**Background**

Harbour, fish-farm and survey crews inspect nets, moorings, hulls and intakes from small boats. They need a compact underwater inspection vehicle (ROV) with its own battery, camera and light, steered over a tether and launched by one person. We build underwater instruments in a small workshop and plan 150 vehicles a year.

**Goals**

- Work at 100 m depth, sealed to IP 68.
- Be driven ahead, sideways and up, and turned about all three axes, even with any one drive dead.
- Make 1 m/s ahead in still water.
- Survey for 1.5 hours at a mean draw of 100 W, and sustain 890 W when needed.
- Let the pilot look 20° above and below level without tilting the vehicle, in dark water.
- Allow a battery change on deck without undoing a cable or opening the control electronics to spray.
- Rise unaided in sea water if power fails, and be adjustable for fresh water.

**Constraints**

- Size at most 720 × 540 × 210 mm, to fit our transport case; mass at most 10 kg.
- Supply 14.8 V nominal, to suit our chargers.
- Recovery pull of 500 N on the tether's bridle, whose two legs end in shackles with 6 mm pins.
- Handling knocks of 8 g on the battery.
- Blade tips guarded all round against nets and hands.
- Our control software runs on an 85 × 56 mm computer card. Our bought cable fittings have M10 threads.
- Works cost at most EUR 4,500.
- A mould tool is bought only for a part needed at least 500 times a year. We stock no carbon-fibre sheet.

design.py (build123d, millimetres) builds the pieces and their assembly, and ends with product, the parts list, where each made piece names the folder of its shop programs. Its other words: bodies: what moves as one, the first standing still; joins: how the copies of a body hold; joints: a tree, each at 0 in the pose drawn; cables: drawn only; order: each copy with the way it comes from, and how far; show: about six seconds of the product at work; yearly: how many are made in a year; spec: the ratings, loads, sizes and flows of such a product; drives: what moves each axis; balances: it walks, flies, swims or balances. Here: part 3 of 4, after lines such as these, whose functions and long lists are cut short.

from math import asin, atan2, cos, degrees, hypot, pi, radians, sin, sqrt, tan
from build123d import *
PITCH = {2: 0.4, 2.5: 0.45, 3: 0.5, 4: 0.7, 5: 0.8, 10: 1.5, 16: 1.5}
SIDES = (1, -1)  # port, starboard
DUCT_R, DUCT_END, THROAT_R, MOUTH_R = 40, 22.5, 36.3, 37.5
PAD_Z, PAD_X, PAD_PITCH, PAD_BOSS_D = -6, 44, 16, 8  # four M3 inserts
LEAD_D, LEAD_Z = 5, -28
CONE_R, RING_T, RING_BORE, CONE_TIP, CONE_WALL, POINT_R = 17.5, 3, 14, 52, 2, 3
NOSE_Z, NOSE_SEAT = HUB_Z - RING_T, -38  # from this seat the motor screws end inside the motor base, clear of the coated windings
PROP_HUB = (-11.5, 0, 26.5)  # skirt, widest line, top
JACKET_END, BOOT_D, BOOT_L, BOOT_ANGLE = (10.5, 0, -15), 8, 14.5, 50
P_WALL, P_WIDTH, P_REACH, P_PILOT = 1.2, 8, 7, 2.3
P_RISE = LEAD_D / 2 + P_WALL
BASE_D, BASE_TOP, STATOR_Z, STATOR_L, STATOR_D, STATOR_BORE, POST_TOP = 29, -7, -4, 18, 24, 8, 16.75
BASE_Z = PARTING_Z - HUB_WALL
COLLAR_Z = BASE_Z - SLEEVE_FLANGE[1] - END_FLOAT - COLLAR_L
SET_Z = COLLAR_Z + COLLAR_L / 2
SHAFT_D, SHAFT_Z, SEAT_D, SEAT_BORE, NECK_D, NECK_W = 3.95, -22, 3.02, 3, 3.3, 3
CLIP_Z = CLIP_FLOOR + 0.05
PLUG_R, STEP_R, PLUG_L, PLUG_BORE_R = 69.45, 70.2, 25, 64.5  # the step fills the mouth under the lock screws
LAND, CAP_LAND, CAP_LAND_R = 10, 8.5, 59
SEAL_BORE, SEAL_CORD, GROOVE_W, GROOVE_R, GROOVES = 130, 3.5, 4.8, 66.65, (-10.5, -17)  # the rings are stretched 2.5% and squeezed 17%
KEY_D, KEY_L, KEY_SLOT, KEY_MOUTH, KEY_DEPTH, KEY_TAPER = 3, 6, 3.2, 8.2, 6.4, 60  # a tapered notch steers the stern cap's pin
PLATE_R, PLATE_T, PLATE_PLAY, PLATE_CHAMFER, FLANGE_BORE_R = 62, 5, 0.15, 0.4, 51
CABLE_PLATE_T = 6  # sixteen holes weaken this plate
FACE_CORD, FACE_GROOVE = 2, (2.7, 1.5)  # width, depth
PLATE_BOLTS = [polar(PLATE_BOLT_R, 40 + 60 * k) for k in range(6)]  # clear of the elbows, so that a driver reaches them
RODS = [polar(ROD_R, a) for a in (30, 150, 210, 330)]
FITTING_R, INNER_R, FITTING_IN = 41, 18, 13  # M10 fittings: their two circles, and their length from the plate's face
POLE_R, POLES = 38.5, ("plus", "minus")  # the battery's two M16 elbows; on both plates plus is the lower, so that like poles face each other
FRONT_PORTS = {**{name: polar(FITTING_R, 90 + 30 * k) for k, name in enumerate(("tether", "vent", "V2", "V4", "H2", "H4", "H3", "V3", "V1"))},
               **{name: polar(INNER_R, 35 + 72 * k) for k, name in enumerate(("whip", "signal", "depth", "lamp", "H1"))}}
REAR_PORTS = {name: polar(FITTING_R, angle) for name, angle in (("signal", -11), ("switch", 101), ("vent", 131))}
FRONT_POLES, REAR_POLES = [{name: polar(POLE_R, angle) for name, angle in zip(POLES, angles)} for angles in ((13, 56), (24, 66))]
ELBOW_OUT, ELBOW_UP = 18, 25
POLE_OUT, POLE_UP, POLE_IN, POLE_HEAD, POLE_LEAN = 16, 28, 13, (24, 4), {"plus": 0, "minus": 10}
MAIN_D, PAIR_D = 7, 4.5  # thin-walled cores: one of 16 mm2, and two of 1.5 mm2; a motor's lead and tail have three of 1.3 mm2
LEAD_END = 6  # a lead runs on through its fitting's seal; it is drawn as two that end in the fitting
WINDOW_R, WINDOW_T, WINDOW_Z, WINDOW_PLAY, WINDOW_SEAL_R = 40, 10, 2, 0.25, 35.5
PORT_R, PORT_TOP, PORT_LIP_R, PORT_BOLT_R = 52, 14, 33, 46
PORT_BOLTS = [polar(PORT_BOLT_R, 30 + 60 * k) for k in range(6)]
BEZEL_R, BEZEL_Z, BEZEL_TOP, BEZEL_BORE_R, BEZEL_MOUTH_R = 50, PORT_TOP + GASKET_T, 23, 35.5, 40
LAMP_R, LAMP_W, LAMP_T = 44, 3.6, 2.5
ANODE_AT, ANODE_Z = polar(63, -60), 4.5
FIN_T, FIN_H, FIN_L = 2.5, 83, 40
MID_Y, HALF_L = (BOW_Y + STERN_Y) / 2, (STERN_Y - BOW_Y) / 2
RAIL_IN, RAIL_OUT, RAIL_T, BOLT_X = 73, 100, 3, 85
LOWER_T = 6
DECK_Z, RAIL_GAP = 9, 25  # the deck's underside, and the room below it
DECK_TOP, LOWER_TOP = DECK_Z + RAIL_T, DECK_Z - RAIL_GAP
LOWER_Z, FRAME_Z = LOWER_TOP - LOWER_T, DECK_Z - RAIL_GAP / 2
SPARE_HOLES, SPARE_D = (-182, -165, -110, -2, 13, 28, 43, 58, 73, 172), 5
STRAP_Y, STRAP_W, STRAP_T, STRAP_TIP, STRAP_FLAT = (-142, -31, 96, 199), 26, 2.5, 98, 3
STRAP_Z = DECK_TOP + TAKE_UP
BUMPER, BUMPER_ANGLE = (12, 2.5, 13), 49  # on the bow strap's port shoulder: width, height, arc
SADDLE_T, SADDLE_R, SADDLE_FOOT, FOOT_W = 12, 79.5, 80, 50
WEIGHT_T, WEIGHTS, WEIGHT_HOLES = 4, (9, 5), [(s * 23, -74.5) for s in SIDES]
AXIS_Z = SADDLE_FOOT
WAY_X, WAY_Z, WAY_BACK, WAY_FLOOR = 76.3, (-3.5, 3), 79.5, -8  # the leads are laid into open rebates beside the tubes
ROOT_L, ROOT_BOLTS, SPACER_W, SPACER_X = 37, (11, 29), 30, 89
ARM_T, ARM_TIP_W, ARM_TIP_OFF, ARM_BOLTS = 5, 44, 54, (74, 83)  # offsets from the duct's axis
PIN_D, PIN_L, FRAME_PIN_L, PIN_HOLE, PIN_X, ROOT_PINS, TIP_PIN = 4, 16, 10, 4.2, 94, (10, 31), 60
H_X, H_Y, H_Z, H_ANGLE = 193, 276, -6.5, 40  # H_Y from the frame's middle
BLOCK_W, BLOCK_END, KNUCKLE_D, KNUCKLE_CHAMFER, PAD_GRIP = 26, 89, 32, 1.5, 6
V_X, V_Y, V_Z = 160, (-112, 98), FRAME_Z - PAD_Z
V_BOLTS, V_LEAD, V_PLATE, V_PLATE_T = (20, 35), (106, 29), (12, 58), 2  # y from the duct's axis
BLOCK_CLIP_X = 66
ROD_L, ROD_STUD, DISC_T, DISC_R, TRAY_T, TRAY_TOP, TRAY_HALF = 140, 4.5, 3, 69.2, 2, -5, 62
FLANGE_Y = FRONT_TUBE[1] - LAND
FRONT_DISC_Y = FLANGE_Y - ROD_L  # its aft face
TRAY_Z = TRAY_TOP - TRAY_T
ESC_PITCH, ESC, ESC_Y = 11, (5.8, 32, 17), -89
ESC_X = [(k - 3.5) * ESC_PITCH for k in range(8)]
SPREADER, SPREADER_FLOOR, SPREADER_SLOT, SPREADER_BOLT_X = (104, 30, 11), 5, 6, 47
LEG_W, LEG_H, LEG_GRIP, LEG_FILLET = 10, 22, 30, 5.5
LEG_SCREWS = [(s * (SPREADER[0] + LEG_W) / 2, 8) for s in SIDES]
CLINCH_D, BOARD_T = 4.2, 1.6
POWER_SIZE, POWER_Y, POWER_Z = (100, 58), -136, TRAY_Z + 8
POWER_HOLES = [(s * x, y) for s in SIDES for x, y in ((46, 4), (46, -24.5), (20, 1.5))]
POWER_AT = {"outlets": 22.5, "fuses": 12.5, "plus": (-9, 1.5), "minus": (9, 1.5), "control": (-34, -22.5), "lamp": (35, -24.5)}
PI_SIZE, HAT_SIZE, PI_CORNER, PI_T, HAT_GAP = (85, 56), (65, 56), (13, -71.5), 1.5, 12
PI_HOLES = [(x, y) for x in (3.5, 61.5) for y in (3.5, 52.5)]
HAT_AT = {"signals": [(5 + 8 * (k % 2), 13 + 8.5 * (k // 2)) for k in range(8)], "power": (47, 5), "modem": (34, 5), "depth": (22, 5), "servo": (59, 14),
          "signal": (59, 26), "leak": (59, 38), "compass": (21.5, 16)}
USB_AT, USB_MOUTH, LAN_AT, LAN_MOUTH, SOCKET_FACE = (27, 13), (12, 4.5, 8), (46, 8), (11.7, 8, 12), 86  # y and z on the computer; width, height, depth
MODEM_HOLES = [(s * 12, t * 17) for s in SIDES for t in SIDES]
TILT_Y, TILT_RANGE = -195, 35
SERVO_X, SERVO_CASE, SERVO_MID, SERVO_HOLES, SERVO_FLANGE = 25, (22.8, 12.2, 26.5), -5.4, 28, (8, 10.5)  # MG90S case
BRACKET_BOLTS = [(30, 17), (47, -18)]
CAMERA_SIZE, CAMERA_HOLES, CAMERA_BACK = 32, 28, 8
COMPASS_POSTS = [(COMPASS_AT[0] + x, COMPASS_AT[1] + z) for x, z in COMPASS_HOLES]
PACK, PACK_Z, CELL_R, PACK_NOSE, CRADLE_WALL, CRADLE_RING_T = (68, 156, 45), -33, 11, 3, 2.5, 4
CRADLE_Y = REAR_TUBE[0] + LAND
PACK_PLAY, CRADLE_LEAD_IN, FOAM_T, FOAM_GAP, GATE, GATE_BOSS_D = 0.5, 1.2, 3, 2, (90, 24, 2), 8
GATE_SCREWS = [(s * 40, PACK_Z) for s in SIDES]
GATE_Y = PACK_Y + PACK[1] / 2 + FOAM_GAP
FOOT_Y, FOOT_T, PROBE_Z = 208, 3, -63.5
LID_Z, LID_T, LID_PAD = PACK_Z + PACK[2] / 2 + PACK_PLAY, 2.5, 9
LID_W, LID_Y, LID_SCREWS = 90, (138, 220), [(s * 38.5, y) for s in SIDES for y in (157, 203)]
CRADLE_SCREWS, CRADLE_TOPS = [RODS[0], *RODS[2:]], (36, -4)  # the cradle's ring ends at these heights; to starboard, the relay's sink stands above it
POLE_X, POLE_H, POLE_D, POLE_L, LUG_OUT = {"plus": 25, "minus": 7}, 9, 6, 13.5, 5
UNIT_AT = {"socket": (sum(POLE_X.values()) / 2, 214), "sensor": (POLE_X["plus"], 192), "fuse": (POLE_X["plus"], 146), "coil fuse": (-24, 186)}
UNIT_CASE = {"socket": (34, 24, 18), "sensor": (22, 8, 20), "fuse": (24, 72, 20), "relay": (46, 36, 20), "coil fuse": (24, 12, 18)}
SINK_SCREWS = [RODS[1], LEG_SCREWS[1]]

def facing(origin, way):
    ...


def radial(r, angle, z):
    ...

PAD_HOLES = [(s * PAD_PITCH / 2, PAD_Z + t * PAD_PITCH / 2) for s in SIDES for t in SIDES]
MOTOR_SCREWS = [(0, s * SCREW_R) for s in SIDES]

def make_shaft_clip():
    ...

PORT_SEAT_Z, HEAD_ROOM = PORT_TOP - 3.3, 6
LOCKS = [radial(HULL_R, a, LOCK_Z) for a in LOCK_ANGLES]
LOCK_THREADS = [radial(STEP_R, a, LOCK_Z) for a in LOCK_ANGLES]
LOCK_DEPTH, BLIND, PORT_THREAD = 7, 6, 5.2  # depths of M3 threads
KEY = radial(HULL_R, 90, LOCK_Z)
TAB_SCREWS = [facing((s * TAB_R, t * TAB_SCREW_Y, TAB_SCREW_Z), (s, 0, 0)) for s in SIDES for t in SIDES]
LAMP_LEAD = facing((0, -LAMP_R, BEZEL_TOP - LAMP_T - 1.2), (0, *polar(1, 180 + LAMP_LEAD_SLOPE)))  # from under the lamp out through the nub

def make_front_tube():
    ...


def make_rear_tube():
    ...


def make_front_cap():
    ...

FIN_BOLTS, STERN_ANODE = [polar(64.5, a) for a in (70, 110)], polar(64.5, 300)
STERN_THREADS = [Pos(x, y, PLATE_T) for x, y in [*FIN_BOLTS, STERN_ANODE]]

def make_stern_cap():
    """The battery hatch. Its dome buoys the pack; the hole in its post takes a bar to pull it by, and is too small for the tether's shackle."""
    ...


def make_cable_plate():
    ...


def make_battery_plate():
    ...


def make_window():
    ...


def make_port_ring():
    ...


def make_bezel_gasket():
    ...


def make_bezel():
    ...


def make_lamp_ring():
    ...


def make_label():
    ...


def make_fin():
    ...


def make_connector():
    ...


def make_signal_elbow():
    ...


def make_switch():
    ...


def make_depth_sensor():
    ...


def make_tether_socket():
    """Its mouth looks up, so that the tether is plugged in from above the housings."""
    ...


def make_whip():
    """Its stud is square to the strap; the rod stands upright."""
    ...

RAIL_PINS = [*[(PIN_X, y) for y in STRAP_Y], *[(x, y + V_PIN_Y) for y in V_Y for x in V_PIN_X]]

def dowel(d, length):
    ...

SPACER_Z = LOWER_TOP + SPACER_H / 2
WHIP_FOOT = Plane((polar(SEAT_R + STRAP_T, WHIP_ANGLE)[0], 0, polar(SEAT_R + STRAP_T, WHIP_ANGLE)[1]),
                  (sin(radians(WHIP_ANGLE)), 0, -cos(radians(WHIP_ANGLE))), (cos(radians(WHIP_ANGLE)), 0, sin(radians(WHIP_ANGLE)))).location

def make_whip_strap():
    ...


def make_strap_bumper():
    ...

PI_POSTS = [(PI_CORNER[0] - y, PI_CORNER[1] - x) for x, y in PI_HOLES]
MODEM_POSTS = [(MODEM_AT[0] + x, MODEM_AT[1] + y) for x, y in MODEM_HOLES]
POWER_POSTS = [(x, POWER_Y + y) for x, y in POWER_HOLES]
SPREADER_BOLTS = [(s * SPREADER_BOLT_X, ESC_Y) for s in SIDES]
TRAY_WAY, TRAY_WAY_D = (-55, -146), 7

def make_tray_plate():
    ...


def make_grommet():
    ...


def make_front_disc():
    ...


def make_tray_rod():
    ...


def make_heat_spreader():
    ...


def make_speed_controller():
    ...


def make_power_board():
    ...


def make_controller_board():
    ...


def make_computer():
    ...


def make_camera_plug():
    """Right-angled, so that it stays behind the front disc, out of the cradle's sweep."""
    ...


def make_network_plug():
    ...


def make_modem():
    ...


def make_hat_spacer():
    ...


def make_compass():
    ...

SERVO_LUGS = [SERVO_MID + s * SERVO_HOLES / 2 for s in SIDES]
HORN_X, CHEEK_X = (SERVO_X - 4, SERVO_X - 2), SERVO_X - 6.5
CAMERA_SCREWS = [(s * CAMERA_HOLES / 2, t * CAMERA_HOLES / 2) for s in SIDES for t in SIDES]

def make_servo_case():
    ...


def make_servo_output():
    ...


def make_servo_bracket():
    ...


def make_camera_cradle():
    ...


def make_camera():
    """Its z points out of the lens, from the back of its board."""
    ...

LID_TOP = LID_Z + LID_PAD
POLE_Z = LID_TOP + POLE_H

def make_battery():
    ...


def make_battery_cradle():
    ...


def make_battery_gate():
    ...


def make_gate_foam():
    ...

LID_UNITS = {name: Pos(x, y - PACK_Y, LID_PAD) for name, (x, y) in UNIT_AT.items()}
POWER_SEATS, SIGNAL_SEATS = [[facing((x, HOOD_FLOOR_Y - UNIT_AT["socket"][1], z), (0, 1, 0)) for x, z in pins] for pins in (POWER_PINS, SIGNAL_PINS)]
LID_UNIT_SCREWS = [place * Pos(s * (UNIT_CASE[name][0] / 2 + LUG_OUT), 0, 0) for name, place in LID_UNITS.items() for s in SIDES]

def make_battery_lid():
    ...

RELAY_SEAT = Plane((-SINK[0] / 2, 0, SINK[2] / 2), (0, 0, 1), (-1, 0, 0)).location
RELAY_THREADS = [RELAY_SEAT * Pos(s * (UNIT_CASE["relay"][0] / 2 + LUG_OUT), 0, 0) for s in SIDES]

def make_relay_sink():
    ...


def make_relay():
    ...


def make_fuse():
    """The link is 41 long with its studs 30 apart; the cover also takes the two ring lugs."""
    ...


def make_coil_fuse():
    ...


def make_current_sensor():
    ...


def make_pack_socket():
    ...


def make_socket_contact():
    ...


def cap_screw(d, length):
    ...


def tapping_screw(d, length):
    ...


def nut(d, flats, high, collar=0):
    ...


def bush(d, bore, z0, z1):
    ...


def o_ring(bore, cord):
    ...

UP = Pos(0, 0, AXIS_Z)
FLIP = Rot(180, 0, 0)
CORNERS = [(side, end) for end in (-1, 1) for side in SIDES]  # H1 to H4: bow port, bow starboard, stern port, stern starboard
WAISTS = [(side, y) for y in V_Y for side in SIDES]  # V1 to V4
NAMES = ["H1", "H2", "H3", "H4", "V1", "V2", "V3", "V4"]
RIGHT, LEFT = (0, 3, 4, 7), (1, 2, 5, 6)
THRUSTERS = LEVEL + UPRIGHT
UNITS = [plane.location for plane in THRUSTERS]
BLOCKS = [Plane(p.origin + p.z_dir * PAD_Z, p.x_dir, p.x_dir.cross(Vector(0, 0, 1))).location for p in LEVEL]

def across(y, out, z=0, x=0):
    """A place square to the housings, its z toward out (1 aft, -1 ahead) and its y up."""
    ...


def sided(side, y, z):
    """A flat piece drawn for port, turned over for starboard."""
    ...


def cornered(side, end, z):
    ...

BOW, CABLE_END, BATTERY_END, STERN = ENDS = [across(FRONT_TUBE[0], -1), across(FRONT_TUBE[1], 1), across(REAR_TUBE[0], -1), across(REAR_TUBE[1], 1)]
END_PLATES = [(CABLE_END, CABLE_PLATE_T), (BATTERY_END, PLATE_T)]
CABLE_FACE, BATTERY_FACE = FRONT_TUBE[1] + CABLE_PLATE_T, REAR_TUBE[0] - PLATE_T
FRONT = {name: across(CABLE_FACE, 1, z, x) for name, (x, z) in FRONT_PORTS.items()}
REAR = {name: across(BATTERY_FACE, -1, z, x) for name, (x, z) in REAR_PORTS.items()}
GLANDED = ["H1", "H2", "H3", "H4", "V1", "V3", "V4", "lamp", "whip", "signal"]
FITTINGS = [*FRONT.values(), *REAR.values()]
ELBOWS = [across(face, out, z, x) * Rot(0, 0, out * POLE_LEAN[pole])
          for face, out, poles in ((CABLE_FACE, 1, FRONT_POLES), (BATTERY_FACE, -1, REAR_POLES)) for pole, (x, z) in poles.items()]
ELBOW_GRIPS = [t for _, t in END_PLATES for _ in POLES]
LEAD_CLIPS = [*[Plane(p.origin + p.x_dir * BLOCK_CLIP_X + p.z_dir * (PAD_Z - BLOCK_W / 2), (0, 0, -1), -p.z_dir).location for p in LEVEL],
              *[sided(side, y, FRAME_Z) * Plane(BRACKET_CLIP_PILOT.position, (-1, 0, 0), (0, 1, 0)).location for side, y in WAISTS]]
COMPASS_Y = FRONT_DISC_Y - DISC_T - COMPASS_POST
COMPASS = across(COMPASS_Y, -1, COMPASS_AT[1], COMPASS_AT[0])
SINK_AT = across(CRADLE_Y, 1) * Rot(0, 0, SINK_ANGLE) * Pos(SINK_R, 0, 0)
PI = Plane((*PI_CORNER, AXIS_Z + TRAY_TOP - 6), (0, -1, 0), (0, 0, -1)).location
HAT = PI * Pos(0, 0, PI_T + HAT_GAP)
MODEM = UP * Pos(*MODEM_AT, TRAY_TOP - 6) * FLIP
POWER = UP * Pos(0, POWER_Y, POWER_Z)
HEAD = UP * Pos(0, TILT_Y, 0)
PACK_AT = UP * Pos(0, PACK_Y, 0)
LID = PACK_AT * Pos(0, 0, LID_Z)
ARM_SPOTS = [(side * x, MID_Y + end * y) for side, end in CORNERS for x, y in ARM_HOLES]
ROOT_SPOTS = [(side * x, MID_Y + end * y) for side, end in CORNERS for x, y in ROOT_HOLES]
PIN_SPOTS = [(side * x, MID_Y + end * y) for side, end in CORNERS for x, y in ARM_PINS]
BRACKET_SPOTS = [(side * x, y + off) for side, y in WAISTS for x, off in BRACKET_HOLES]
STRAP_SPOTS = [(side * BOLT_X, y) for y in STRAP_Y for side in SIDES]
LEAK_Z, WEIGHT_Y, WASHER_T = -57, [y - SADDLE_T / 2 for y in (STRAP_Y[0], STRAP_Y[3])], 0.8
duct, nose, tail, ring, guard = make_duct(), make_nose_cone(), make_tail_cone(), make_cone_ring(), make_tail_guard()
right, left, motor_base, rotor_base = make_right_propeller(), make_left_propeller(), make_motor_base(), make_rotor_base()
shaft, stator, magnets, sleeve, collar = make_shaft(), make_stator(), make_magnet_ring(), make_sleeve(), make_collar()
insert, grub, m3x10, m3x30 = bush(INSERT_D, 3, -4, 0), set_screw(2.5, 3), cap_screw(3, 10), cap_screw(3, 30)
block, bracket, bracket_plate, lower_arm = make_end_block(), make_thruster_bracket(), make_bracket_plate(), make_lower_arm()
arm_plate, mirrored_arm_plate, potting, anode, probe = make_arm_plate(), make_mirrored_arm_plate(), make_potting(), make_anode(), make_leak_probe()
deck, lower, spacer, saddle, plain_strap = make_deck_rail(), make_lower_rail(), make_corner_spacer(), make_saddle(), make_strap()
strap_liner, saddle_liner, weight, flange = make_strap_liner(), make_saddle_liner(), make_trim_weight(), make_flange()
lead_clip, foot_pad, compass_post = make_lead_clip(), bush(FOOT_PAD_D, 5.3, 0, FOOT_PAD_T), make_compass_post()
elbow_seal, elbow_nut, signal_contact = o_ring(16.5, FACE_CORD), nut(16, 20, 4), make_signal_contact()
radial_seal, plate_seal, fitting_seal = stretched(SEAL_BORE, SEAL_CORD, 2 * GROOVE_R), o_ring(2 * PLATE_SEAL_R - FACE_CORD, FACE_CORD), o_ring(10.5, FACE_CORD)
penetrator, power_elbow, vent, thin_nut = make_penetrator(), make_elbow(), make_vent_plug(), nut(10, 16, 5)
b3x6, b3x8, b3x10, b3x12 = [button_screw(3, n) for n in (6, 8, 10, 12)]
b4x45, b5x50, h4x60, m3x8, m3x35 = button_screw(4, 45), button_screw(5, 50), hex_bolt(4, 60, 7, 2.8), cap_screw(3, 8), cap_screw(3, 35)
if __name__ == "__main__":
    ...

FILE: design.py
    m2x8, m25x6, m25x20, tapping, small_tapping = cap_screw(2, 8), cap_screw(2.5, 6), cap_screw(2.5, 20), tapping_screw(2.9, 9.5), tapping_screw(2.2, 6.5)
    nut4, nut5, washer = nut(4, 7, 3.2, 1.8), nut(5, 8, 4.7, 1.5), bush(9, 4.3, 0, WASHER_T)
    clip, pin, frame_pin, servo_screw = make_shaft_clip(), dowel(PIN_D, PIN_L), dowel(PIN_D, FRAME_PIN_L), tapping_screw(2.2, 9.5)
    rod, esc, hat_spacer, contact = make_tray_rod(), make_speed_controller(), make_hat_spacer(), make_socket_contact()
    low_standoff, high_standoff = bush(CLINCH_D, 2.5, 0, 6), bush(CLINCH_D, 3, 0, 8)
    assembly = Compound(children=[
        *[sided(s, 0, LOWER_Z + LOWER_T / 2) * lower for s in SIDES],  # Lower rail
        *[UP * Pos(s * x, y, LOWER_Z) * frame_pin for s in SIDES for x, y in RAIL_PINS],  # Frame pin
        *[sided(s, 0, DECK_Z + RAIL_T / 2) * deck for s in SIDES],  # Deck rail
        *[across(y, -1) * saddle for y in STRAP_Y],  # Saddle
        *[across(y, -1) * saddle_liner for y in STRAP_Y],  # Saddle liner
        *[UP * Pos(0, y, 0) * plain_strap for y in STRAP_Y[:3]],  # Strap
        UP * Pos(0, STRAP_Y[3], 0) * make_whip_strap(),  # Whip strap-1
        *[across(y, -1) * strap_liner for y in STRAP_Y],  # Strap liner

        UP * Pos(0, STRAP_Y[3], 0) * WHIP_FOOT * make_whip(),  # Whip-1
        across(STRAP_Y[0], -1) * Rot(0, 0, BUMPER_ANGLE) * make_strap_bumper(),  # Strap bumper-1
        *[UP * Pos(x, y, DECK_TOP) * foot_pad for x, y in STRAP_SPOTS],  # Foot pad
        *[UP * Pos(x, y, STRAP_Z + STRAP_T) * b5x50 for x, y in STRAP_SPOTS],  # Strap bolt
        *[UP * Pos(x, y, LOWER_Z) * FLIP * nut5 for x, y in STRAP_SPOTS],  # Strap nut
        *[across(y - k * WEIGHT_T, -1) * weight for y, n in zip(WEIGHT_Y, WEIGHTS) for k in range(n)],  # Trim weight
        *[across(y + SADDLE_T, 1, z, x) * washer for y in WEIGHT_Y for x, z in WEIGHT_HOLES],  # Weight washer
        *[across(y + SADDLE_T + WASHER_T, 1, z, x) * h4x60 for y in WEIGHT_Y for x, z in WEIGHT_HOLES],  # Weight bolt
        *[across(y - n * WEIGHT_T, -1, z, x) * nut4 for y, n in zip(WEIGHT_Y, WEIGHTS) for x, z in WEIGHT_HOLES],  # Weight nut
        *[cornered(s, e, SPACER_Z) * Pos(SPACER_X, HALF_L - ROOT_L / 2, 0) * spacer for s, e in CORNERS],  # Corner spacer
        *[UP * Pos(0, MID_Y, DECK_Z) * Rot(0, 0, turn) * arm_plate for turn in (180, 0)],  # Arm plate
        *[UP * Pos(0, MID_Y, DECK_Z) * Rot(0, 0, turn) * mirrored_arm_plate for turn in (0, 180)],  # Mirrored arm plate
        *[cornered(s, e, LOWER_Z - ARM_T / 2) * lower_arm for s, e in CORNERS],  # Lower arm
        *[UP * Pos(x, y, LOWER_Z - ARM_T) * pin for x, y in PIN_SPOTS],  # Arm pin
        *[place * block for place in BLOCKS],  # End block
        *[UP * Pos(x, y, DECK_TOP) * b4x45 for x, y in ROOT_SPOTS],  # Root bolt
        *[UP * Pos(x, y, LOWER_Z - ARM_T) * FLIP * nut4 for x, y in ROOT_SPOTS],  # Root nut
        *[UP * Pos(x, y, DECK_TOP) * b4x45 for x, y in ARM_SPOTS],  # Arm bolt
        *[UP * Pos(x, y, LOWER_Z - ARM_T) * FLIP * Rot(0, 0, 30 - H_ANGLE * (1 if x * (y - MID_Y) > 0 else -1)) * nut4 for x, y in ARM_SPOTS],  # Arm nut
        *[sided(s, y, FRAME_Z) * bracket for s, y in WAISTS],  # Thruster bracket
        *[sided(s, y, DECK_TOP + V_PLATE_T / 2) * bracket_plate for s, y in WAISTS],  # Bracket plate
        *[UP * Pos(x, y, DECK_TOP + V_PLATE_T) * b3x12 for x, y in BRACKET_SPOTS],  # Upper bracket screw
        *[UP * Pos(x, y, LOWER_Z) * FLIP * b3x12 for x, y in BRACKET_SPOTS],  # Lower bracket screw
        *[t * duct for t in UNITS],  # Duct
        *[t * facing((PAD_X, y, z), (1, 0, 0)) * insert for t in UNITS for y, z in PAD_HOLES],  # Pad insert
        *[t * facing((PAD_X + PAD_GRIP, y, z), (1, 0, 0)) * m3x10 for t in UNITS for y, z in PAD_HOLES],  # Pad screw
        *[t * motor_base for t in UNITS],  # Motor base
        *[t * place * sleeve for t in UNITS for place in (Pos(0, 0, POST_TOP), Pos(0, 0, BASE_Z) * FLIP)],  # Sleeve bearing
        *[t * stator for t in UNITS],  # Stator
        *[t * potting for t in UNITS],  # Potting
        *[place * lead_clip for place in LEAD_CLIPS],  # Lead clip
        *[place * Pos(0, 0, 2 * P_WALL) * tapping for place in LEAD_CLIPS],  # Clip screw
        *[t * magnets for t in UNITS],  # Magnet ring
        *[t * rotor_base for t in UNITS],  # Rotor base
        *[t * shaft for t in UNITS],  # Shaft
        *[t * Pos(0, 0, CLIP_Z) * clip for t in UNITS],  # Shaft clip
        *[t * Pos(0, 0, COLLAR_Z) * collar for t in UNITS],  # Collar
        *[t * radial(NECK_D / 2 + 3, 180, SET_Z) * grub for t in UNITS],  # Collar screw
        *[UNITS[k] * right for k in RIGHT],  # Right propeller
        *[UNITS[k] * left for k in LEFT],  # Left propeller
        *[t * Pos(0, 0, z) * ring for t in UNITS for z in (NOSE_Z, PROP_HUB[2])],  # Cone ring
        *[t * Pos(x, y, PROP_HUB[2] + RING_T) * m3x10 for t in UNITS for x, y in MOTOR_SCREWS],  # Propeller screw
        *[t * nose for t in UNITS],  # Nose cone
        *[t * Pos(x, y, NOSE_SEAT) * FLIP * m3x30 for t in UNITS for x, y in MOTOR_SCREWS],  # Motor screw
        *[t * Pos(0, 0, DUCT_END) * guard for t in UNITS],  # Tail guard
        *[t * tail for t in UNITS],  # Tail cone
        BOW * make_front_tube(),  # Front tube-1
        STERN * make_rear_tube(),  # Rear tube-1
        STERN * Pos(0, 0, -40) * Rot(0, 0, 28) * make_label(),  # Label-1
        BOW * make_front_cap(),  # Front cap-1
        *[end * flange for end, _ in END_PLATES],  # Flange
        STERN * make_stern_cap(),  # Stern cap-1
        STERN * KEY * FLIP * dowel(KEY_D, KEY_L),  # Key pin-1
        *[end * Pos(0, 0, z - GROOVE_W / 2) * radial_seal for end in ENDS for z in GROOVES],  # Radial seal
        *[end * place * b3x8 for end in ENDS for place in LOCKS],  # Lock screw
        *[end * Pos(0, 0, -FACE_GROOVE[1] / 2) * plate_seal for end, _ in END_PLATES],  # Plate seal
        CABLE_END * make_cable_plate(),  # Cable plate-1
        BATTERY_END * make_battery_plate(),  # Battery plate-1
        *[end * Pos(*p, t) * b3x10 for end, t in END_PLATES for p in PLATE_BOLTS],  # Plate screw
        STERN * make_fin(),  # Fin-1
        *[STERN * Pos(x, y, PLATE_T + FIN_T) * b3x8 for x, y in FIN_BOLTS],  # Fin screw
        BOW * Pos(0, 0, WINDOW_Z - FACE_GROOVE[1] / 2) * o_ring(2 * WINDOW_SEAL_R - FACE_CORD, FACE_CORD),  # Window seal-1
        BOW * Pos(0, 0, WINDOW_Z) * make_window(),  # Window-1
        BOW * make_port_ring(),  # Port ring-1
        *[BOW * Pos(x, y, PORT_SEAT_Z) * m3x8 for x, y in PORT_BOLTS],  # Port screw
        BOW * Pos(0, 0, PORT_TOP) * make_bezel_gasket(),  # Bezel gasket-1
        BOW * make_bezel(),  # Bezel-1
        BOW * Pos(0, 0, BEZEL_TOP - LAMP_T) * make_lamp_ring(),  # Lamp ring-1
        *[BOW * place * m2x8 for place in TAB_SCREWS],  # Bezel screw
        *[place * anode for place in (BOW * Pos(*ANODE_AT, ANODE_Z), STERN * STERN_THREADS[-1])],  # Anode
        *[FRONT[name] * penetrator for name in GLANDED],  # Penetrator
        FRONT["V2"] * make_connector(),  # Wet connector-1
        *[place * power_elbow for place in ELBOWS],  # Elbow
        *[place * Pos(0, 0, FACE_GROOVE[1] / 2) * elbow_seal for place in ELBOWS],  # Elbow seal
        *[place * Pos(0, 0, -t) * FLIP * elbow_nut for place, t in zip(ELBOWS, ELBOW_GRIPS)],  # Elbow nut
        REAR["signal"] * Rot(0, 0, 90) * make_signal_elbow(),  # Signal elbow-1
        *[plate["vent"] * vent for plate in (FRONT, REAR)],  # Vent plug
        FRONT["depth"] * make_depth_sensor(),  # Depth sensor-1
        FRONT["tether"] * make_tether_socket(),  # Tether socket-1
        REAR["switch"] * make_switch(),  # Main switch-1
        *[place * Pos(0, 0, FACE_GROOVE[1] / 2) * fitting_seal for place in FITTINGS],  # Fitting seal
        *[place * Pos(0, 0, -t) * FLIP * thin_nut for plate, t in ((FRONT, CABLE_PLATE_T), (REAR, PLATE_T)) for place in plate.values()],  # Fitting nut
        *[across(FLANGE_Y, -1, z, x) * rod for x, z in RODS],  # Tray rod
        across(FRONT_DISC_Y, -1) * make_front_disc(),  # Front disc-1
        *[across(FRONT_DISC_Y - DISC_T, -1, z, x) * b3x8 for x, z in RODS],  # Disc screw
        *[place * probe for place in (across(FLANGE_Y, -1, LEAK_Z), across(FOOT_Y - FOOT_T, -1, PROBE_Z))],  # Leak probe
        UP * Pos(0, 0, TRAY_Z) * make_tray_plate(),  # Tray plate-1
        UP * Pos(*TRAY_WAY, TRAY_Z) * make_grommet(),  # Grommet-1
        *[UP * Pos(x, y, TRAY_TOP) * FLIP * low_standoff for x, y in PI_POSTS + MODEM_POSTS],  # Low standoff
        *[UP * Pos(x, y, TRAY_Z) * high_standoff for x, y in POWER_POSTS],  # High standoff
        UP * Pos(0, ESC_Y, TRAY_TOP) * make_heat_spreader(),  # Heat spreader-1
        *[UP * Pos(x, y, TRAY_Z) * FLIP * b3x8 for x, y in SPREADER_BOLTS],  # Spreader screw
        *[across(FLANGE_Y - LEG_GRIP, -1, z, x) * m3x35 for x, z in LEG_SCREWS],  # Leg screw
        *[UP * Pos(x, ESC_Y, TRAY_TOP + SPREADER_FLOOR) * esc for x in ESC_X],  # Speed controller
        POWER * make_power_board(),  # Power board-1
        *[POWER * Pos(x, y, BOARD_T) * b3x6 for x, y in POWER_HOLES],  # Board screw
        PI * make_computer(),  # Computer-1
        PI * make_camera_plug(),  # Camera plug-1
        PI * make_network_plug(),  # Network plug-1
        *[PI * Pos(x, y, PI_T) * hat_spacer for x, y in PI_HOLES],  # Board spacer
        HAT * make_controller_board(),  # Controller board-1
        *[HAT * Pos(x, y, BOARD_T) * m25x20 for x, y in PI_HOLES],  # Stack screw
        MODEM * make_modem(),  # Tether modem-1
        *[MODEM * Pos(x, y, BOARD_T) * m25x6 for x, y in MODEM_HOLES],  # Modem screw
        *[across(FRONT_DISC_Y - DISC_T, -1, z, x) * compass_post for x, z in COMPASS_POSTS],  # Compass post
        COMPASS * make_compass(),  # Compass-1
        *[across(y, out, z, x) * b3x8 for y, out in ((FRONT_DISC_Y, 1), (COMPASS_Y - BOARD_T, -1)) for x, z in COMPASS_POSTS],  # Compass screw
        HEAD * make_servo_bracket(),  # Servo bracket-1
        *[across(FRONT_DISC_Y, 1, z, x) * tapping for x, z in BRACKET_BOLTS],  # Bracket screw
        HEAD * make_servo_case(),  # Servo case-1
        HEAD * make_servo_output(),  # Servo output-1
        *[HEAD * facing((SERVO_X + SERVO_FLANGE[0], 0, z), (-1, 0, 0)) * servo_screw for z in SERVO_LUGS],  # Servo screw
        HEAD * make_camera_cradle(),  # Camera cradle-1
        HEAD * facing((CHEEK_X, 0, 0), (-1, 0, 0)) * m2x8,  # Horn screw-1
        across(TILT_Y + CAMERA_BACK + BOARD_T, -1) * make_camera(),  # Camera-1
        *[across(TILT_Y + CAMERA_BACK, -1, z, x) * small_tapping for x, z in CAMERA_SCREWS],  # Camera screw
        PACK_AT * make_battery_cradle(),  # Battery cradle-1
        *[across(CRADLE_Y + CRADLE_RING_T, 1, z, x) * m3x8 for x, z in CRADLE_SCREWS],  # Cradle screw
        PACK_AT * make_battery(),  # Battery-1
        *[across(GATE_Y, 1, z, x) * insert for x, z in GATE_SCREWS],  # Gate insert
        across(GATE_Y, 1, PACK_Z) * make_battery_gate(),  # Battery gate-1
        across(GATE_Y, 1, PACK_Z) * make_gate_foam(),  # Gate foam-1
        *[across(GATE_Y + GATE[2], 1, z, x) * b3x6 for x, z in GATE_SCREWS],  # Gate screw
        LID * make_battery_lid(),  # Battery lid-1
        *[UP * Pos(x, y, LID_Z + LID_T) * tapping for x, y in LID_SCREWS],  # Lid screw
        LID * LID_UNITS["socket"] * make_pack_socket(),  # Pack socket-1
        *[LID * LID_UNITS["socket"] * place * contact for place in POWER_SEATS],  # Socket contact
        *[LID * LID_UNITS["socket"] * place * signal_contact for place in SIGNAL_SEATS],  # Signal contact
        LID * LID_UNITS["sensor"] * make_current_sensor(),  # Current sensor-1
        LID * LID_UNITS["fuse"] * make_fuse(),  # Fuse-1
        LID * LID_UNITS["coil fuse"] * make_coil_fuse(),  # Coil fuse-1
        *[LID * place * Pos(0, 0, 2.5) * tapping for place in LID_UNIT_SCREWS],  # Unit screw
        SINK_AT * make_relay_sink(),  # Relay sink-1
        *[across(CRADLE_Y + LEG_GRIP, 1, z, x) * m3x35 for x, z in SINK_SCREWS],  # Sink screw
        SINK_AT * RELAY_SEAT * make_relay(),  # Relay-1
        *[SINK_AT * place * Pos(0, 0, 2.5) * m3x10 for place in RELAY_THREADS],  # Relay screw
    ])


# ======== Cables
def run(d, corners, finish="black rubber", body="frame"):
    """A cable along straight runs between corners (x, y, z from the housings' axis), bent at a little over three diameters or at a corner's fourth value."""
    points = [Vector(*c[:3]) + Vector(0, 0, AXIS_Z) for c in corners]
    ways = [(b - a).normalized() for a, b in zip(points, points[1:])]
    through = [(points[0], ways[0])]
    for corner, given, u, v in zip(points[1:], corners[1:], ways, ways[1:]):
        turn, radius = radians(u.get_angle(v)), given[3] if len(given) > 3 else 3.1 * d
        reach = radius * tan(turn / 2)
        crown = corner + (v - u).normalized() * (radius / cos(turn / 2) - radius)
        through += [(corner - u * reach, u), *[(crown, (u + v).normalized())] * (turn > 1), (corner + v * reach, v)]
    through.append((points[-1], ways[-1]))
    through = [b for a, b in zip([None, *through], through) if not a or (b[0] - a[0]).dot(b[1]) > 0.5]
    return {"d": d, "finish": finish,
            "through": [["frame" if k else body, [round(c, 2) for c in p], [round(c, 3) for c in way]] for k, (p, way) in enumerate(through)]}


def spot(place, x, y, z):
    """A point of a placed piece, with z from the housings' axis."""
    return tuple((place * Pos(x, y, z)).position - Vector(0, 0, AXIS_Z))


INSIDE_Y, BATTERY_INSIDE_Y = CABLE_FACE - FITTING_IN, BATTERY_FACE + FITTING_IN


def inlet(name, y):
    """The last corner of a lead, and its end in the fitting."""
    x, z = FRONT_PORTS[name]
    return [(x, y, z), (x, CABLE_FACE + LEAD_END, z)]


def thruster_lead(k):
    name, unit, (low, high) = NAMES[k], UNITS[k], WAY_Z
    start = [spot(unit, *JACKET_END), spot(unit, JACKET_END[0] + (JACKET_END[2] - LEAD_Z) * tan(radians(BOOT_ANGLE)), 0, LEAD_Z)]
    if k < 4:
        s, end = CORNERS[k]
        along = -s * end  # the clip's y, toward the frame
        way = [spot(unit, PAD_X, 0, LEAD_Z), *[spot(LEAD_CLIPS[k], P_REACH, along * (x - BLOCK_CLIP_X), P_RISE) for x in (57.5, BLOCK_END + 2)]]
        if end < 0:  # along the arm, then aft between the rails
            return run(LEAD_D, start + way + [(s * WAY_X, -180, low), (s * WAY_X, 23, low)] + inlet(name, 23))
        way += [(s * 105, 200, low), (s * 105, 180, low), (s * WAY_X, 160, low), (s * WAY_X, 56, low), (s * 54, 56, -14)]
        return run(LEAD_D, start + way + inlet(name, 42))
    s, y = WAISTS[k - 4]
    x, up = s * V_LEAD[0], y + V_LEAD[1]
    way = [spot(unit, 42, 0, LEAD_Z), (x, up, V_Z + LEAD_Z)]
    if y < 0:  # up beside the bracket, over its top and along the rail
        way += [(x, up, 30), (s * 103, y + 80, high), (s * 103, 8, high)]
    else:
        way += [(x, up, 22), (s * 106, y - 10, 22), (s * 103, y - 34, high), (s * 103, 39, high)]
    loops = {"V1": [(62, 8, high), (78, -22, 100, 17), (62, 25, 86, 17), *inlet(name, 31)],
             "V2": [(-64, 8, high), (-56, -12, 80, 21), (-56, 38, 80, 22), (-60, 59, 42), *inlet(name, 59)],
             "V3": [(66, 39, high), (50, 39, -22), *inlet(name, 34)],
             "V4": [(-64, 33, high), (-68, 14, 76, 20), (-72, 61, 76, 20), (-74, 61, 28, 22), *inlet(name, 22)]}
    return run(LEAD_D, start + way + loops[name])


def battery_link(k, rise):
    """Potted into an elbow at each end, straight across from pole to like pole."""
    front, rear = ELBOWS[k], ELBOWS[k + 2]
    top = spot(rear, 0, rise, POLE_OUT)
    up = (top[2] - spot(front, 0, 0, POLE_OUT)[2]) / cos(radians(POLE_LEAN[POLES[k]]))
    return run(MAIN_D, [spot(rear, 0, POLE_UP - 10, POLE_OUT), top, spot(front, 0, up, POLE_OUT), spot(front, 0, POLE_UP - 10, POLE_OUT)])


def inboard(name, y):
    """A lead's start inside the front housing, and its first corner."""
    x, z = {**FRONT_PORTS, **FRONT_POLES}[name]
    return [(x, INSIDE_Y, z), (x, y, z)]


def battery_end(name, y, x=0, z=0):
    """The last corner of a lead inside the battery housing, and its end at the fitting."""
    u, v = {**REAR_PORTS, **REAR_POLES}[name]
    return [(u + x, y, v + z), (u + x, BATTERY_INSIDE_Y, v + z)]


ESC_ORDER = ["V4", "V2", "H2", "H4", "H3", "H1", "V3", "V1"]
ESC_AFT, ESC_FOOT = ESC_Y + ESC[1] / 2, TRAY_TOP + SPREADER_FLOOR
OUTLET_Y, SOCKET_Z = POWER_Y + POWER_AT["outlets"], POWER_Z + BOARD_T
SIGNAL_AT = (REAR_PORTS["signal"][0] - ELBOW_UP + 10, BATTERY_FACE - ELBOW_OUT, REAR_PORTS["signal"][1])


def hat(at, height=0):
    return spot(HAT, *at, BOARD_T + height)


def power(at, height=0):
    return spot(POWER, *at, BOARD_T + height)


def unit_end(name, end, x=0, z=POLE_Z):
    """A terminal on the front (-1) or the aft (1) end of a unit on the lid."""
    return UNIT_AT[name][0] + x, UNIT_AT[name][1] + end * UNIT_CASE[name][1] / 2, z


def unit_top(name, x=0, y=0, z=None):
    """A terminal on top of a unit, or the point over it at height z."""
    return UNIT_AT[name][0] + x, UNIT_AT[name][1] + y, z or LID_TOP + UNIT_CASE[name][2]


def relay(x, y, out=0):
    """A terminal on the relay's face, or a point in front of it."""
    return spot(SINK_AT * RELAY_SEAT, x, y, UNIT_CASE["relay"][2] + out)


def signal_lead(k):
    x, at = ESC_X[k], HAT_AT["signals"][7 - k]
    drop, back = (14, ESC_AFT + 6) if k % 2 else (19, ESC_AFT + 9)
    return run(1.4, [(x, ESC_AFT, ESC_FOOT + 3), (x, back, ESC_FOOT + 3), (x, back, -16), (hat(at)[0], back, hat(at, drop)[2]), hat(at, drop), hat(at)], "white plastic")


# Rails: BAT 14.8 V (16.8 full), 128 A with all eight thrusters at their peak, from the pack through its socket, the current sensor, the 150 A fuse,
#   the 150 A relay on its sink and the two potted links to the power board's screw terminals. The links have no plugs. Their inner cores end in
#   ring lugs, M6 for plus and M8 for minus in both housings, so the plus lug won't go onto a minus terminal. The computer reads the sensor and
#   the pack's thermistor, and holds the mean to 60 A (890 W), at which the cells warm by 26 K over a charge.
#   Behind a 2 A fuse of its own, the main switch feeds the relay's control input, so it cuts every drive.
#   5V, 3 A, from the power board's converter through the control lead to the controller board, and from there to computer, servo and modem.
#   3V3, 50 mA, from the controller board's regulator to its chips, the compass, the depth sensor, the current sensor and both leak probes.
# Thrusters H1 to V4 (13 A rated, 16 A peak): 20 A branch fuse, XT30 outlet, power pair, 30 A speed controller, motor tail, penetrator, three-core lead.
#   A fault opens its branch alone. Each takes its pulses from the controller board by a signal lead; a watchdog there stops all pulses 0.5 s after
#   the computer's last heartbeat. They have no brake or encoder.
# Lamp ring (0.7 A): the power board's constant-current driver, lamp tail, penetrator, lamp lead. Tilt servo (0.7 A): controller board, servo lead.
# Camera: USB to the computer. Depth sensor and front leak probe: controller board. Tether socket: modem, then Ethernet to the computer. Whip: computer.
#   The modem's supply (0.3 A) and the front leak probe plug into JST ZH sockets of three and two poles, too small for a signal lead's JST PH plug.
# Compass: four-core lead to the controller board. The main current gives it about 4 uT in the level at 60 A, and 1 uT at 15 A of cruising,
#   against the earth's 20; the computer takes that off by the measured current.
# Rear leak probe, current sensor and thermistor: signal elbow, five-core link, penetrator, controller board.
# The tether is not plugged in; in use its cable grip is shackled to a bridle between the lower rails' ears. The pack is charged out of the vehicle.
CABLES = [
    *[thruster_lead(k) for k in range(8)],
    battery_link(0, 71), battery_link(1, 62),
    run(3.5, [SIGNAL_AT, (0, *SIGNAL_AT[1:]), *inlet("signal", 28)]),
    run(3, [spot(BOW * LAMP_LEAD, 0, 0, 0), spot(BOW * LAMP_LEAD, 0, 0, 25), (10, -222, -77), (34, -207, -68), (58, -212, -51, 25), (72, -232, -34, 25),
            (75, -239, SPACER_Z), (75, -188, SPACER_Z), (WAY_X, -177, WAY_Z[1]),
            (WAY_X, -4, WAY_Z[1]), (58, 4, -6), (34, 12, -10), (18, 14, -21), *inlet("lamp", 14)]),
    run(1.8, [*[spot(UP * Pos(0, STRAP_Y[3], 0) * WHIP_FOOT, 0, y, 1.2) for y in (-3, -15)], (47.5, 177, 56.5), (63, 174, 39), (BOLT_X, SPARE_HOLES[-1], 24), (BOLT_X, SPARE_HOLES[-1], WAY_Z[1]),
              (WAY_X, 155, WAY_Z[1]), (WAY_X, 61, WAY_Z[1]), (58, 48, 6), (46, 39, 5), (26, 36, 8), *inlet("whip", 22)]),
    # front housing
    *[run(LEAD_D, [*inboard(name, -40), (x, -57, ESC_FOOT + 12), (x, ESC_AFT, ESC_FOOT + 12)], "blue plastic") for name, x in zip(ESC_ORDER, ESC_X)],

    *[run(PAIR_D, [(x, OUTLET_Y + 29, ESC_FOOT + ESC[2]), (x, OUTLET_Y + 29, 38), (x, OUTLET_Y, 38), (x, OUTLET_Y, SOCKET_Z)], "red plastic") for x in ESC_X],
    *[signal_lead(k) for k in range(8)],
    # the two main cores are laid together and crossed, so that their fields cancel
    run(MAIN_D, [*inboard("plus", -37), (16, -63, 51), (8, -136, 44), power(POWER_AT["plus"])], "red plastic"),
    run(MAIN_D, [*inboard("minus", -35), (10, -78, 37), (1, -115, 53), power(POWER_AT["minus"])], "black plastic"),
    run(2.5, [power(POWER_AT["control"]), power(POWER_AT["control"], 17), (*TRAY_WAY, 19.6), (*TRAY_WAY, -39), (-30, -142, -52), hat(HAT_AT["power"], 27), hat(HAT_AT["power"])], "red plastic"),
    run(2, [*inboard("lamp", -30), (6, -32, -22), (24, -32, -12), (47, -42, -8), (47, -70, 16), (47, -148, 19.6), power(POWER_AT["lamp"], 17), power(POWER_AT["lamp"])], "yellow plastic"),
    run(1.5, [*inboard("depth", -32), (-6, -35, -26), (-8, -50, -47), (8, -70, -49), hat(HAT_AT["depth"], 23), hat(HAT_AT["depth"])], "green plastic"),
    run(2.5, [*inboard("signal", -34), (-10, -40, -14), (-12, -62, -52), hat(HAT_AT["signal"], 20), hat(HAT_AT["signal"])], "grey plastic"),
    run(1.2, [(6, FLANGE_Y - 4, LEAK_Z), (6, FLANGE_Y - 12, LEAK_Z), (-30, -56, -48), (-30, -100, -44), hat(HAT_AT["leak"], 14), hat(HAT_AT["leak"])], "orange plastic"),
    run(1.4, [(SERVO_X + 24, TILT_Y, SERVO_MID - SERVO_CASE[0] / 2), (SERVO_X + 24, TILT_Y, -38), (14, -184, -38), hat(HAT_AT["servo"], 12), hat(HAT_AT["servo"])], "orange plastic"),
    run(2, [*inboard("tether", -32), (0, -40, 26), (33, -58, 19), (33, -63, -17), spot(MODEM, 0, -19, 6)], "yellow plastic"),
    run(3, [spot(MODEM, 0, 19, 6), (33, -160, -17), (26, -160, -43), (-33, -160, -43), (-33, -190, -43), (-33, -190, -19), spot(PI, SOCKET_FACE + 13, *LAN_AT)], "blue plastic"),
    run(1.2, [spot(MODEM, -8, -14, 6), (18, -116, -17), (18, -116, -40), hat(HAT_AT["modem"], 14), hat(HAT_AT["modem"])], "red plastic"),
    run(1.2, [*inboard("whip", -30), (0, -38, 4), (0, -58, -14), (-4, -66, -14), spot(PI, 0, 17, 3)], "grey plastic"),
    run(1.5, [spot(COMPASS, 4, 0, -4), spot(COMPASS, 4, 0, -12), (-41, -180, -32), (-38, -160, -36), (-22, -112, -40), hat(HAT_AT["compass"], 12), hat(HAT_AT["compass"])], "green plastic"),
    # the camera's lead hangs in a loop under the cradle, which pays out as the camera looks down
    run(2, [(0, TILT_Y + CAMERA_BACK + BOARD_T + 4, 0), (0, TILT_Y + 23.5, 0), (2, TILT_Y + 22, -46), (-14, TILT_Y + 17, -42),
            spot(PI, SOCKET_FACE + 4, USB_AT[0], 29), spot(PI, SOCKET_FACE + 4, USB_AT[0], USB_AT[1] + 10)], body="camera"),
    # battery housing
    run(MAIN_D, [unit_end("socket", -1, POLE_X["plus"] - UNIT_AT["socket"][0]), unit_end("fuse", 1)], "red plastic"),
    run(MAIN_D, [(POLE_X["plus"] - UNIT_CASE["fuse"][0] / 2, relay(11, -2)[1], POLE_Z), relay(11, -2)], "red plastic"),
    run(MAIN_D, [relay(-11, -2), *battery_end("plus", relay(-11, -2)[1])], "red plastic"),
    run(MAIN_D, [unit_end("socket", -1, POLE_X["minus"] - UNIT_AT["socket"][0]), (POLE_X["minus"], 188, POLE_Z), (4, 162, 30), *battery_end("minus", 96)], "black plastic"),
    run(1.5, [unit_top("fuse", 0, -28), unit_top("fuse", 0, -28, 42), unit_top("coil fuse", 6, 0, 42), unit_top("coil fuse", 6)], "red plastic"),
    run(1.5, [unit_top("coil fuse", -6), unit_top("coil fuse", -6, 0, 46), (-8, 104, 46), *battery_end("switch", 90, 2)], "red plastic"),
    run(1.5, [relay(-8, 13), relay(-8, 13, 10), *battery_end("switch", 92, -2)], "yellow plastic"),
    run(1.5, [relay(8, 13), relay(8, 13, 14), (-6, 176, 26), unit_top("socket", -9, 0, 26), unit_top("socket", -9)], "black plastic"),
    run(1.2, [unit_top("socket", 9), unit_top("socket", 9, 0, 26), unit_top("sensor", -5, 0, 26), unit_top("sensor", -5)], "white plastic"),
    run(2, [unit_top("sensor", 5), unit_top("sensor", 5, 0, 30), (48, 164, 22), (50, 110, 4), *battery_end("signal", 92, 0, 1.5)], "grey plastic"),
    run(1.2, [(6, FOOT_Y - FOOT_T - 4, PROBE_Z), (6, 192, PROBE_Z), (22, 182, -62), (40, 170, -52), (52, 140, -30), (52, 104, -18), *battery_end("signal", 92, 0, -1.5)], "orange plastic"),
]


# ======== Order of assembly
def copies(piece, first, count=1):
    return [f"{piece}-{first + k}" for k in range(count)]


def put(names, way=None, travel=60):
    return {"put": [names] if isinstance(names, str) else names, **({"from": [round(c, 5) for c in way], "travel": travel} if way else {})}


def group(name, *steps):
    return {"group": name, "steps": list(steps)}


ABOVE, BELOW, AHEAD, AFT, PORT, STARBOARD = (0, 0, 1), (0, 0, -1), (0, -1, 0), (0, 1, 0), (1, 0, 0), (-1, 0, 0)


def thruster_steps(k):
    n, name, z, x = k + 1, NAMES[k], THRUSTERS[k].z_dir, THRUSTERS[k].x_dir
    return [
        group(f"spindle {name}", put(f"Rotor base-{n}"), put(f"Shaft-{n}", -z, 15),
              {"put": [f"Shaft clip-{n}"], "path": [[round(c, 5) for c in way] for way in (x * 4.6, z * 8)]}),
        # the magnet ring is bonded to the rotor base beforehand and comes with the spindle; as half of the bought motor it stands with the stator
        group(f"motor {name}", put(f"Motor base-{n}"), put([f"Stator-{n}", f"Magnet ring-{n}"], z, 30), {"put": [f"Potting-{n}"], "in_place": "poured"},
              put(f"Sleeve bearing-{2 * n - 1}", z, 15), put(f"Sleeve bearing-{2 * n}", -z, 12), put(f"@spindle {name}", z, 50), put(f"Collar-{n}", -z, 12), put(f"Collar screw-{n}", -x, 15)),
        group(f"thruster {name}", put(f"Duct-{n}"), put(copies("Pad insert", 4 * k + 1, 4), x, 10), put(f"@motor {name}", z, 55),
              put(f"Cone ring-{2 * n - 1}", -z, 10), put(f"Nose cone-{n}", -z, 10), put(copies("Motor screw", 2 * k + 1, 2), -z, 50),
              put(propeller_of(k), z, 45), put(f"Cone ring-{2 * n}", z, 10), put(copies("Propeller screw", 2 * k + 1, 2), z, 15), put(f"Tail guard-{n}", z, 40), put(f"Tail cone-{n}", z, 65),
              put(f"End block-{n}" if k < 4 else f"Thruster bracket-{n - 4}", x, 15), put(copies("Pad screw", 4 * k + 1, 4), x, 60),
              *[put(f"{piece}-{n}", Plane(LEAD_CLIPS[k]).z_dir, 25) for piece in ("Lead clip", "Clip screw")])]


def propeller_of(k):
    return f"Right propeller-{RIGHT.index(k) + 1}" if k in RIGHT else f"Left propeller-{LEFT.index(k) + 1}"


def seal_steps(k, inward):
    return [put(f"Radial seal-{2 * k + n}", inward, 25) for n in (1, 2)]


def lock_steps(k):
    return [put(f"Lock screw-{3 * k + n + 1}", tuple(Plane(ENDS[k] * place).z_dir), 15) for n, place in enumerate(LOCKS)]


def elbow_steps(first, out):
    """Seals, then the upper elbow and the lower one, then their nuts from inside."""
    return [put(copies("Elbow seal", first, 2), out, 10), *[put(f"Elbow-{first + k}", out, 45) for k in (1, 0)], put(copies("Elbow nut", first, 2), -Vector(out), 15)]


def liner_steps(first):
    return [put(copies("Saddle liner", first, 2), BELOW, 75), put(copies("Strap liner", first, 2), ABOVE, 60)]


def corner_steps(k):
    plate = ("Mirrored arm plate-1", "Arm plate-1", "Arm plate-2", "Mirrored arm plate-2")[k]
    return [put(f"@thruster {NAMES[k]}", ABOVE, 60), put(plate, ABOVE, 40),
            put(copies("Arm bolt", 2 * k + 1, 2), ABOVE, 80), put(copies("Arm nut", 2 * k + 1, 2), BELOW, 40)]


FRONT_COUNT, REAR_COUNT = len(FRONT_PORTS), len(REAR_PORTS)
ORDER = [
    *[step for k in range(8) for step in thruster_steps(k)],
    group("bezel", put("Bezel-1"), put("Lamp ring-1", AHEAD, 10), put("Bezel gasket-1", AFT, 15)),
    group("bow", put("Front cap-1"), *seal_steps(0, AFT), put("Window seal-1", AHEAD, 15), put("Window-1", AHEAD, 15), put("Port ring-1", AHEAD, 15),
          put(copies("Port screw", 1, 6), AHEAD, 20), put("@bezel", AHEAD, 15),
          put(copies("Bezel screw", 1, 2), PORT, 30), put(copies("Bezel screw", 3, 2), STARBOARD, 30), put("Anode-1", AHEAD, 30)),
    group("cable plate", put("Cable plate-1"), put(copies("Fitting seal", 1, FRONT_COUNT), AFT, 10),
          put([*copies("Penetrator", 1, len(GLANDED)), "Vent plug-1", "Depth sensor-1", "Wet connector-1"], AFT, 70),
          put("Tether socket-1", AFT, 70), put(copies("Fitting nut", 1, FRONT_COUNT), AHEAD, 15), *elbow_steps(1, AFT)),
    group("tray", put("Tray plate-1"), put(copies("Low standoff", 1, 8), ABOVE, 10), put(copies("High standoff", 1, len(POWER_HOLES)), BELOW, 15), put("Grommet-1", ABOVE, 10),
          put("Heat spreader-1", ABOVE, 15), put(copies("Spreader screw", 1, 2), BELOW, 15), put(copies("Speed controller", 1, 8), ABOVE, 30),
          put("Power board-1", ABOVE, 30), put(copies("Board screw", 1, len(POWER_HOLES)), ABOVE, 30), put("Tether modem-1", BELOW, 15), put(copies("Modem screw", 1, 4), BELOW, 20),
          put("Computer-1", BELOW, 15), put(copies("Board spacer", 1, 4), BELOW, 20), put("Controller board-1", BELOW, 15), put(copies("Stack screw", 1, 4), BELOW, 30),
          put(["Camera plug-1", "Network plug-1"], AHEAD, 30)),
    group("camera head", put("Front disc-1"), put("Servo bracket-1", AHEAD, 10), put(copies("Bracket screw", 1, 2), AFT, 15),
          put(["Servo case-1", "Servo output-1"], AHEAD, 25), put(copies("Servo screw", 1, 2), STARBOARD, 40),
          {"put": ["Camera cradle-1"], "path": [[-4, 0, 0], [0, -40, 0]]}, put("Horn screw-1", STARBOARD, 45),
          put("Camera-1", AHEAD, 30), put(copies("Camera screw", 1, 4), AHEAD, 40),
          put(copies("Compass post", 1, 2), AHEAD, 15), put(copies("Compass screw", 1, 2), AFT, 15), put("Compass-1", AHEAD, 15), put(copies("Compass screw", 3, 2), AHEAD, 15)),
    group("front core", put("Flange-1"), *seal_steps(1, AHEAD), put("Plate seal-1", AFT, 15), put("@cable plate", AFT, 25), put(copies("Plate screw", 1, 6), AFT, 70),
          put("Leak probe-1", AHEAD, 25), put("@tray", AHEAD, 30), put(copies("Leg screw", 1, 2), AHEAD, 150), put(copies("Tray rod", 1, 4), AHEAD, 160),
          put("@camera head", AHEAD, 15), put(copies("Disc screw", 1, 4), AHEAD, 60)),
    group("battery plate", put("Battery plate-1"), put(copies("Fitting seal", FRONT_COUNT + 1, REAR_COUNT), AHEAD, 10), put(["Vent plug-2", "Main switch-1"], AHEAD, 35),
          put("Signal elbow-1", AHEAD, 45), put(copies("Fitting nut", FRONT_COUNT + 1, REAR_COUNT), AFT, 15), *elbow_steps(3, AHEAD)),
    group("stern", put("Stern cap-1"), put("Key pin-1", ABOVE, 15), *seal_steps(3, AHEAD), put("Fin-1", AFT, 90), put(copies("Fin screw", 1, 2), AFT, 55), put("Anode-2", AFT, 55)),
    group("cradle", put("Battery cradle-1"), put(copies("Gate insert", 1, 2), AFT, 10), put("Leak probe-2", BELOW, 15)),
    group("socket", put("Pack socket-1"), put([*copies("Socket contact", 1, 2), *copies("Signal contact", 1, 2)], AHEAD, 30)),
    group("relay", put("Relay sink-1"), *[put(names, Plane(SINK_AT * RELAY_SEAT).z_dir, 30) for names in ("Relay-1", copies("Relay screw", 1, 2))]),
    group("gate", put("Battery gate-1"), put("Gate foam-1", AHEAD, 10)),
    group("rear housing", put("Flange-2"), *seal_steps(2, AFT), put("Plate seal-2", AHEAD, 15), put("@battery plate", AHEAD, 25), put(copies("Plate screw", 7, 6), AHEAD, 40),
          put("@cradle", AFT, 25), put(copies("Cradle screw", 1, len(CRADLE_SCREWS)), AFT, 185), put("Battery lid-1", ABOVE, 90), put(copies("Lid screw", 1, 4), ABOVE, 95),
          {"put": ["@relay"], "path": [[0, PLUG_L - LAND + 1, 0], [0, 0, 90]]}, put(copies("Sink screw", 1, 2), AFT, 185),
          put("@socket", ABOVE, 80), put(["Current sensor-1", "Fuse-1", "Coil fuse-1"], ABOVE, 80), put(copies("Unit screw", 1, len(LID_UNIT_SCREWS)), ABOVE, 90),
          put("Rear tube-1", AFT, 190), put("Battery-1", AFT, 185), put("@gate", AFT, 40), put(copies("Gate screw", 1, 2), AFT, 45),
          put("@stern", AFT, 45), *lock_steps(2), *lock_steps(3), put("Label-1", (-0.7, 0, 0.7), 30), *liner_steps(3)),
    group("front shell", put("Front tube-1"), *liner_steps(1)),
    *[group(f"arm {name}", put(f"Lower arm-{k + 1}"), put(copies("Arm pin", 3 * k + 1, 3), ABOVE, 20)) for k, name in enumerate(NAMES[:4])],
    *[group(f"rail {k + 1}", put(f"Lower rail-{k + 1}"), put(copies("Frame pin", len(RAIL_PINS) * k + 1, len(RAIL_PINS)), ABOVE, 15)) for k in range(2)],
    # the frame is stacked on its four lower arms: each piece drops onto pins, and each thruster is screwed fast before the next
    put([f"@arm {name}" for name in NAMES[:4]]), *[put(f"@rail {n}", ABOVE, 30) for n in (1, 2)],
    put(copies("Corner spacer", 1, 4), ABOVE, 30), put(copies("Saddle", 1, 4), ABOVE, 100),
    *[step for k in range(4) for step in corner_steps(k)],
    put(copies("Deck rail", 1, 2), ABOVE, 60), put(copies("Root bolt", 1, 8), ABOVE, 100), put(copies("Root nut", 1, 8), BELOW, 60),
    # the upright thrusters slide in between the rails, and come out the same way with no more than their four screws undone
    *[step for k, (side, _) in enumerate(WAISTS) for step in (put(f"@thruster {NAMES[k + 4]}", (side, 0, 0), 50), put(copies("Lower bracket screw", 2 * k + 1, 2), BELOW, 75))],
    put(copies("Bracket plate", 1, 4), ABOVE, 60), put(copies("Upper bracket screw", 1, 8), ABOVE, 70),
    put(copies("Weight washer", 1, 4), AFT, 15), put(copies("Weight bolt", 1, 4), AFT, 65),
    *[put(name, AHEAD, 50) for name in copies("Trim weight", 1, sum(WEIGHTS))], put(copies("Weight nut", 1, 4), AHEAD, 30),
    # Joined by their links, the battery housing and the open core are lowered in together. The leads are laid into their rebates and wired to the core;
    # tube and bow then close over it, and come off again with no lead undone
    put(["@front core", "@rear housing"], ABOVE, 160), put("@front shell", AHEAD, 260), put("@bow", AHEAD, 130), *lock_steps(0), *lock_steps(1),
    put(copies("Foot pad", 1, 8), ABOVE, 80), put([*copies("Strap", 1, 3), "Whip strap-1"], ABOVE, 90),
    put(copies("Strap bolt", 1, 8), ABOVE, 110), put(copies("Strap nut", 1, 8), BELOW, 70),
    put("Whip-1", tuple(Plane(WHIP_FOOT).z_dir), 40), put("Strap bumper-1", ABOVE, 30),
]


# ======== Product
def thread(d, a, b, male=False):
    return {"male": male, "d": d, "pitch": PITCH[d], "from": [round(c, 3) for c in a], "to": [round(c, 3) for c in b]}


def threads_at(places, d, depth):
    return [thread(d, place.position, (place * Pos(0, 0, -depth)).position) for place in places]


def made(name, material, finish, **more):
    return {name: {"folder": name.lower().replace(" ", "_"), "material": material, "finish": finish, **more}}


def bought(name, what, finish=None, material=None, grams=None, **more):
    given = {"finish": finish, "material": material, "grams": grams}
    return {name: {"bought": what, **{k: v for k, v in given.items() if v}, **more}}


def stainless(names):
    return {name: {"bought": what, "finish": "stainless steel", "material": "stainless steel 316"} for name, what in names.items()}


ALU, SHEET_ALU, ACETAL, LAMINATE = "aluminium 6061-T6", "aluminium 5052-H32", "acetal (POM)", "phenolic laminate"
CARBON, ANODISED, BLACK, BLUE = "#3d4147 anodised", "#1d1f23 anodised", "#17191c plastic", "#2a62c4 plastic"
MOTOR = "frameless brushless outrunner motor 2418, 14.8 V 190 W, 9 teeth and 12 magnets, epoxy coated"
M10 = {"threads": [thread(10, (0, 0, 0), (0, 0, -FITTING_IN), True)]}
PLUG_THREADS = threads_at(LOCK_THREADS, 3, LOCK_DEPTH)
PIECES = {}
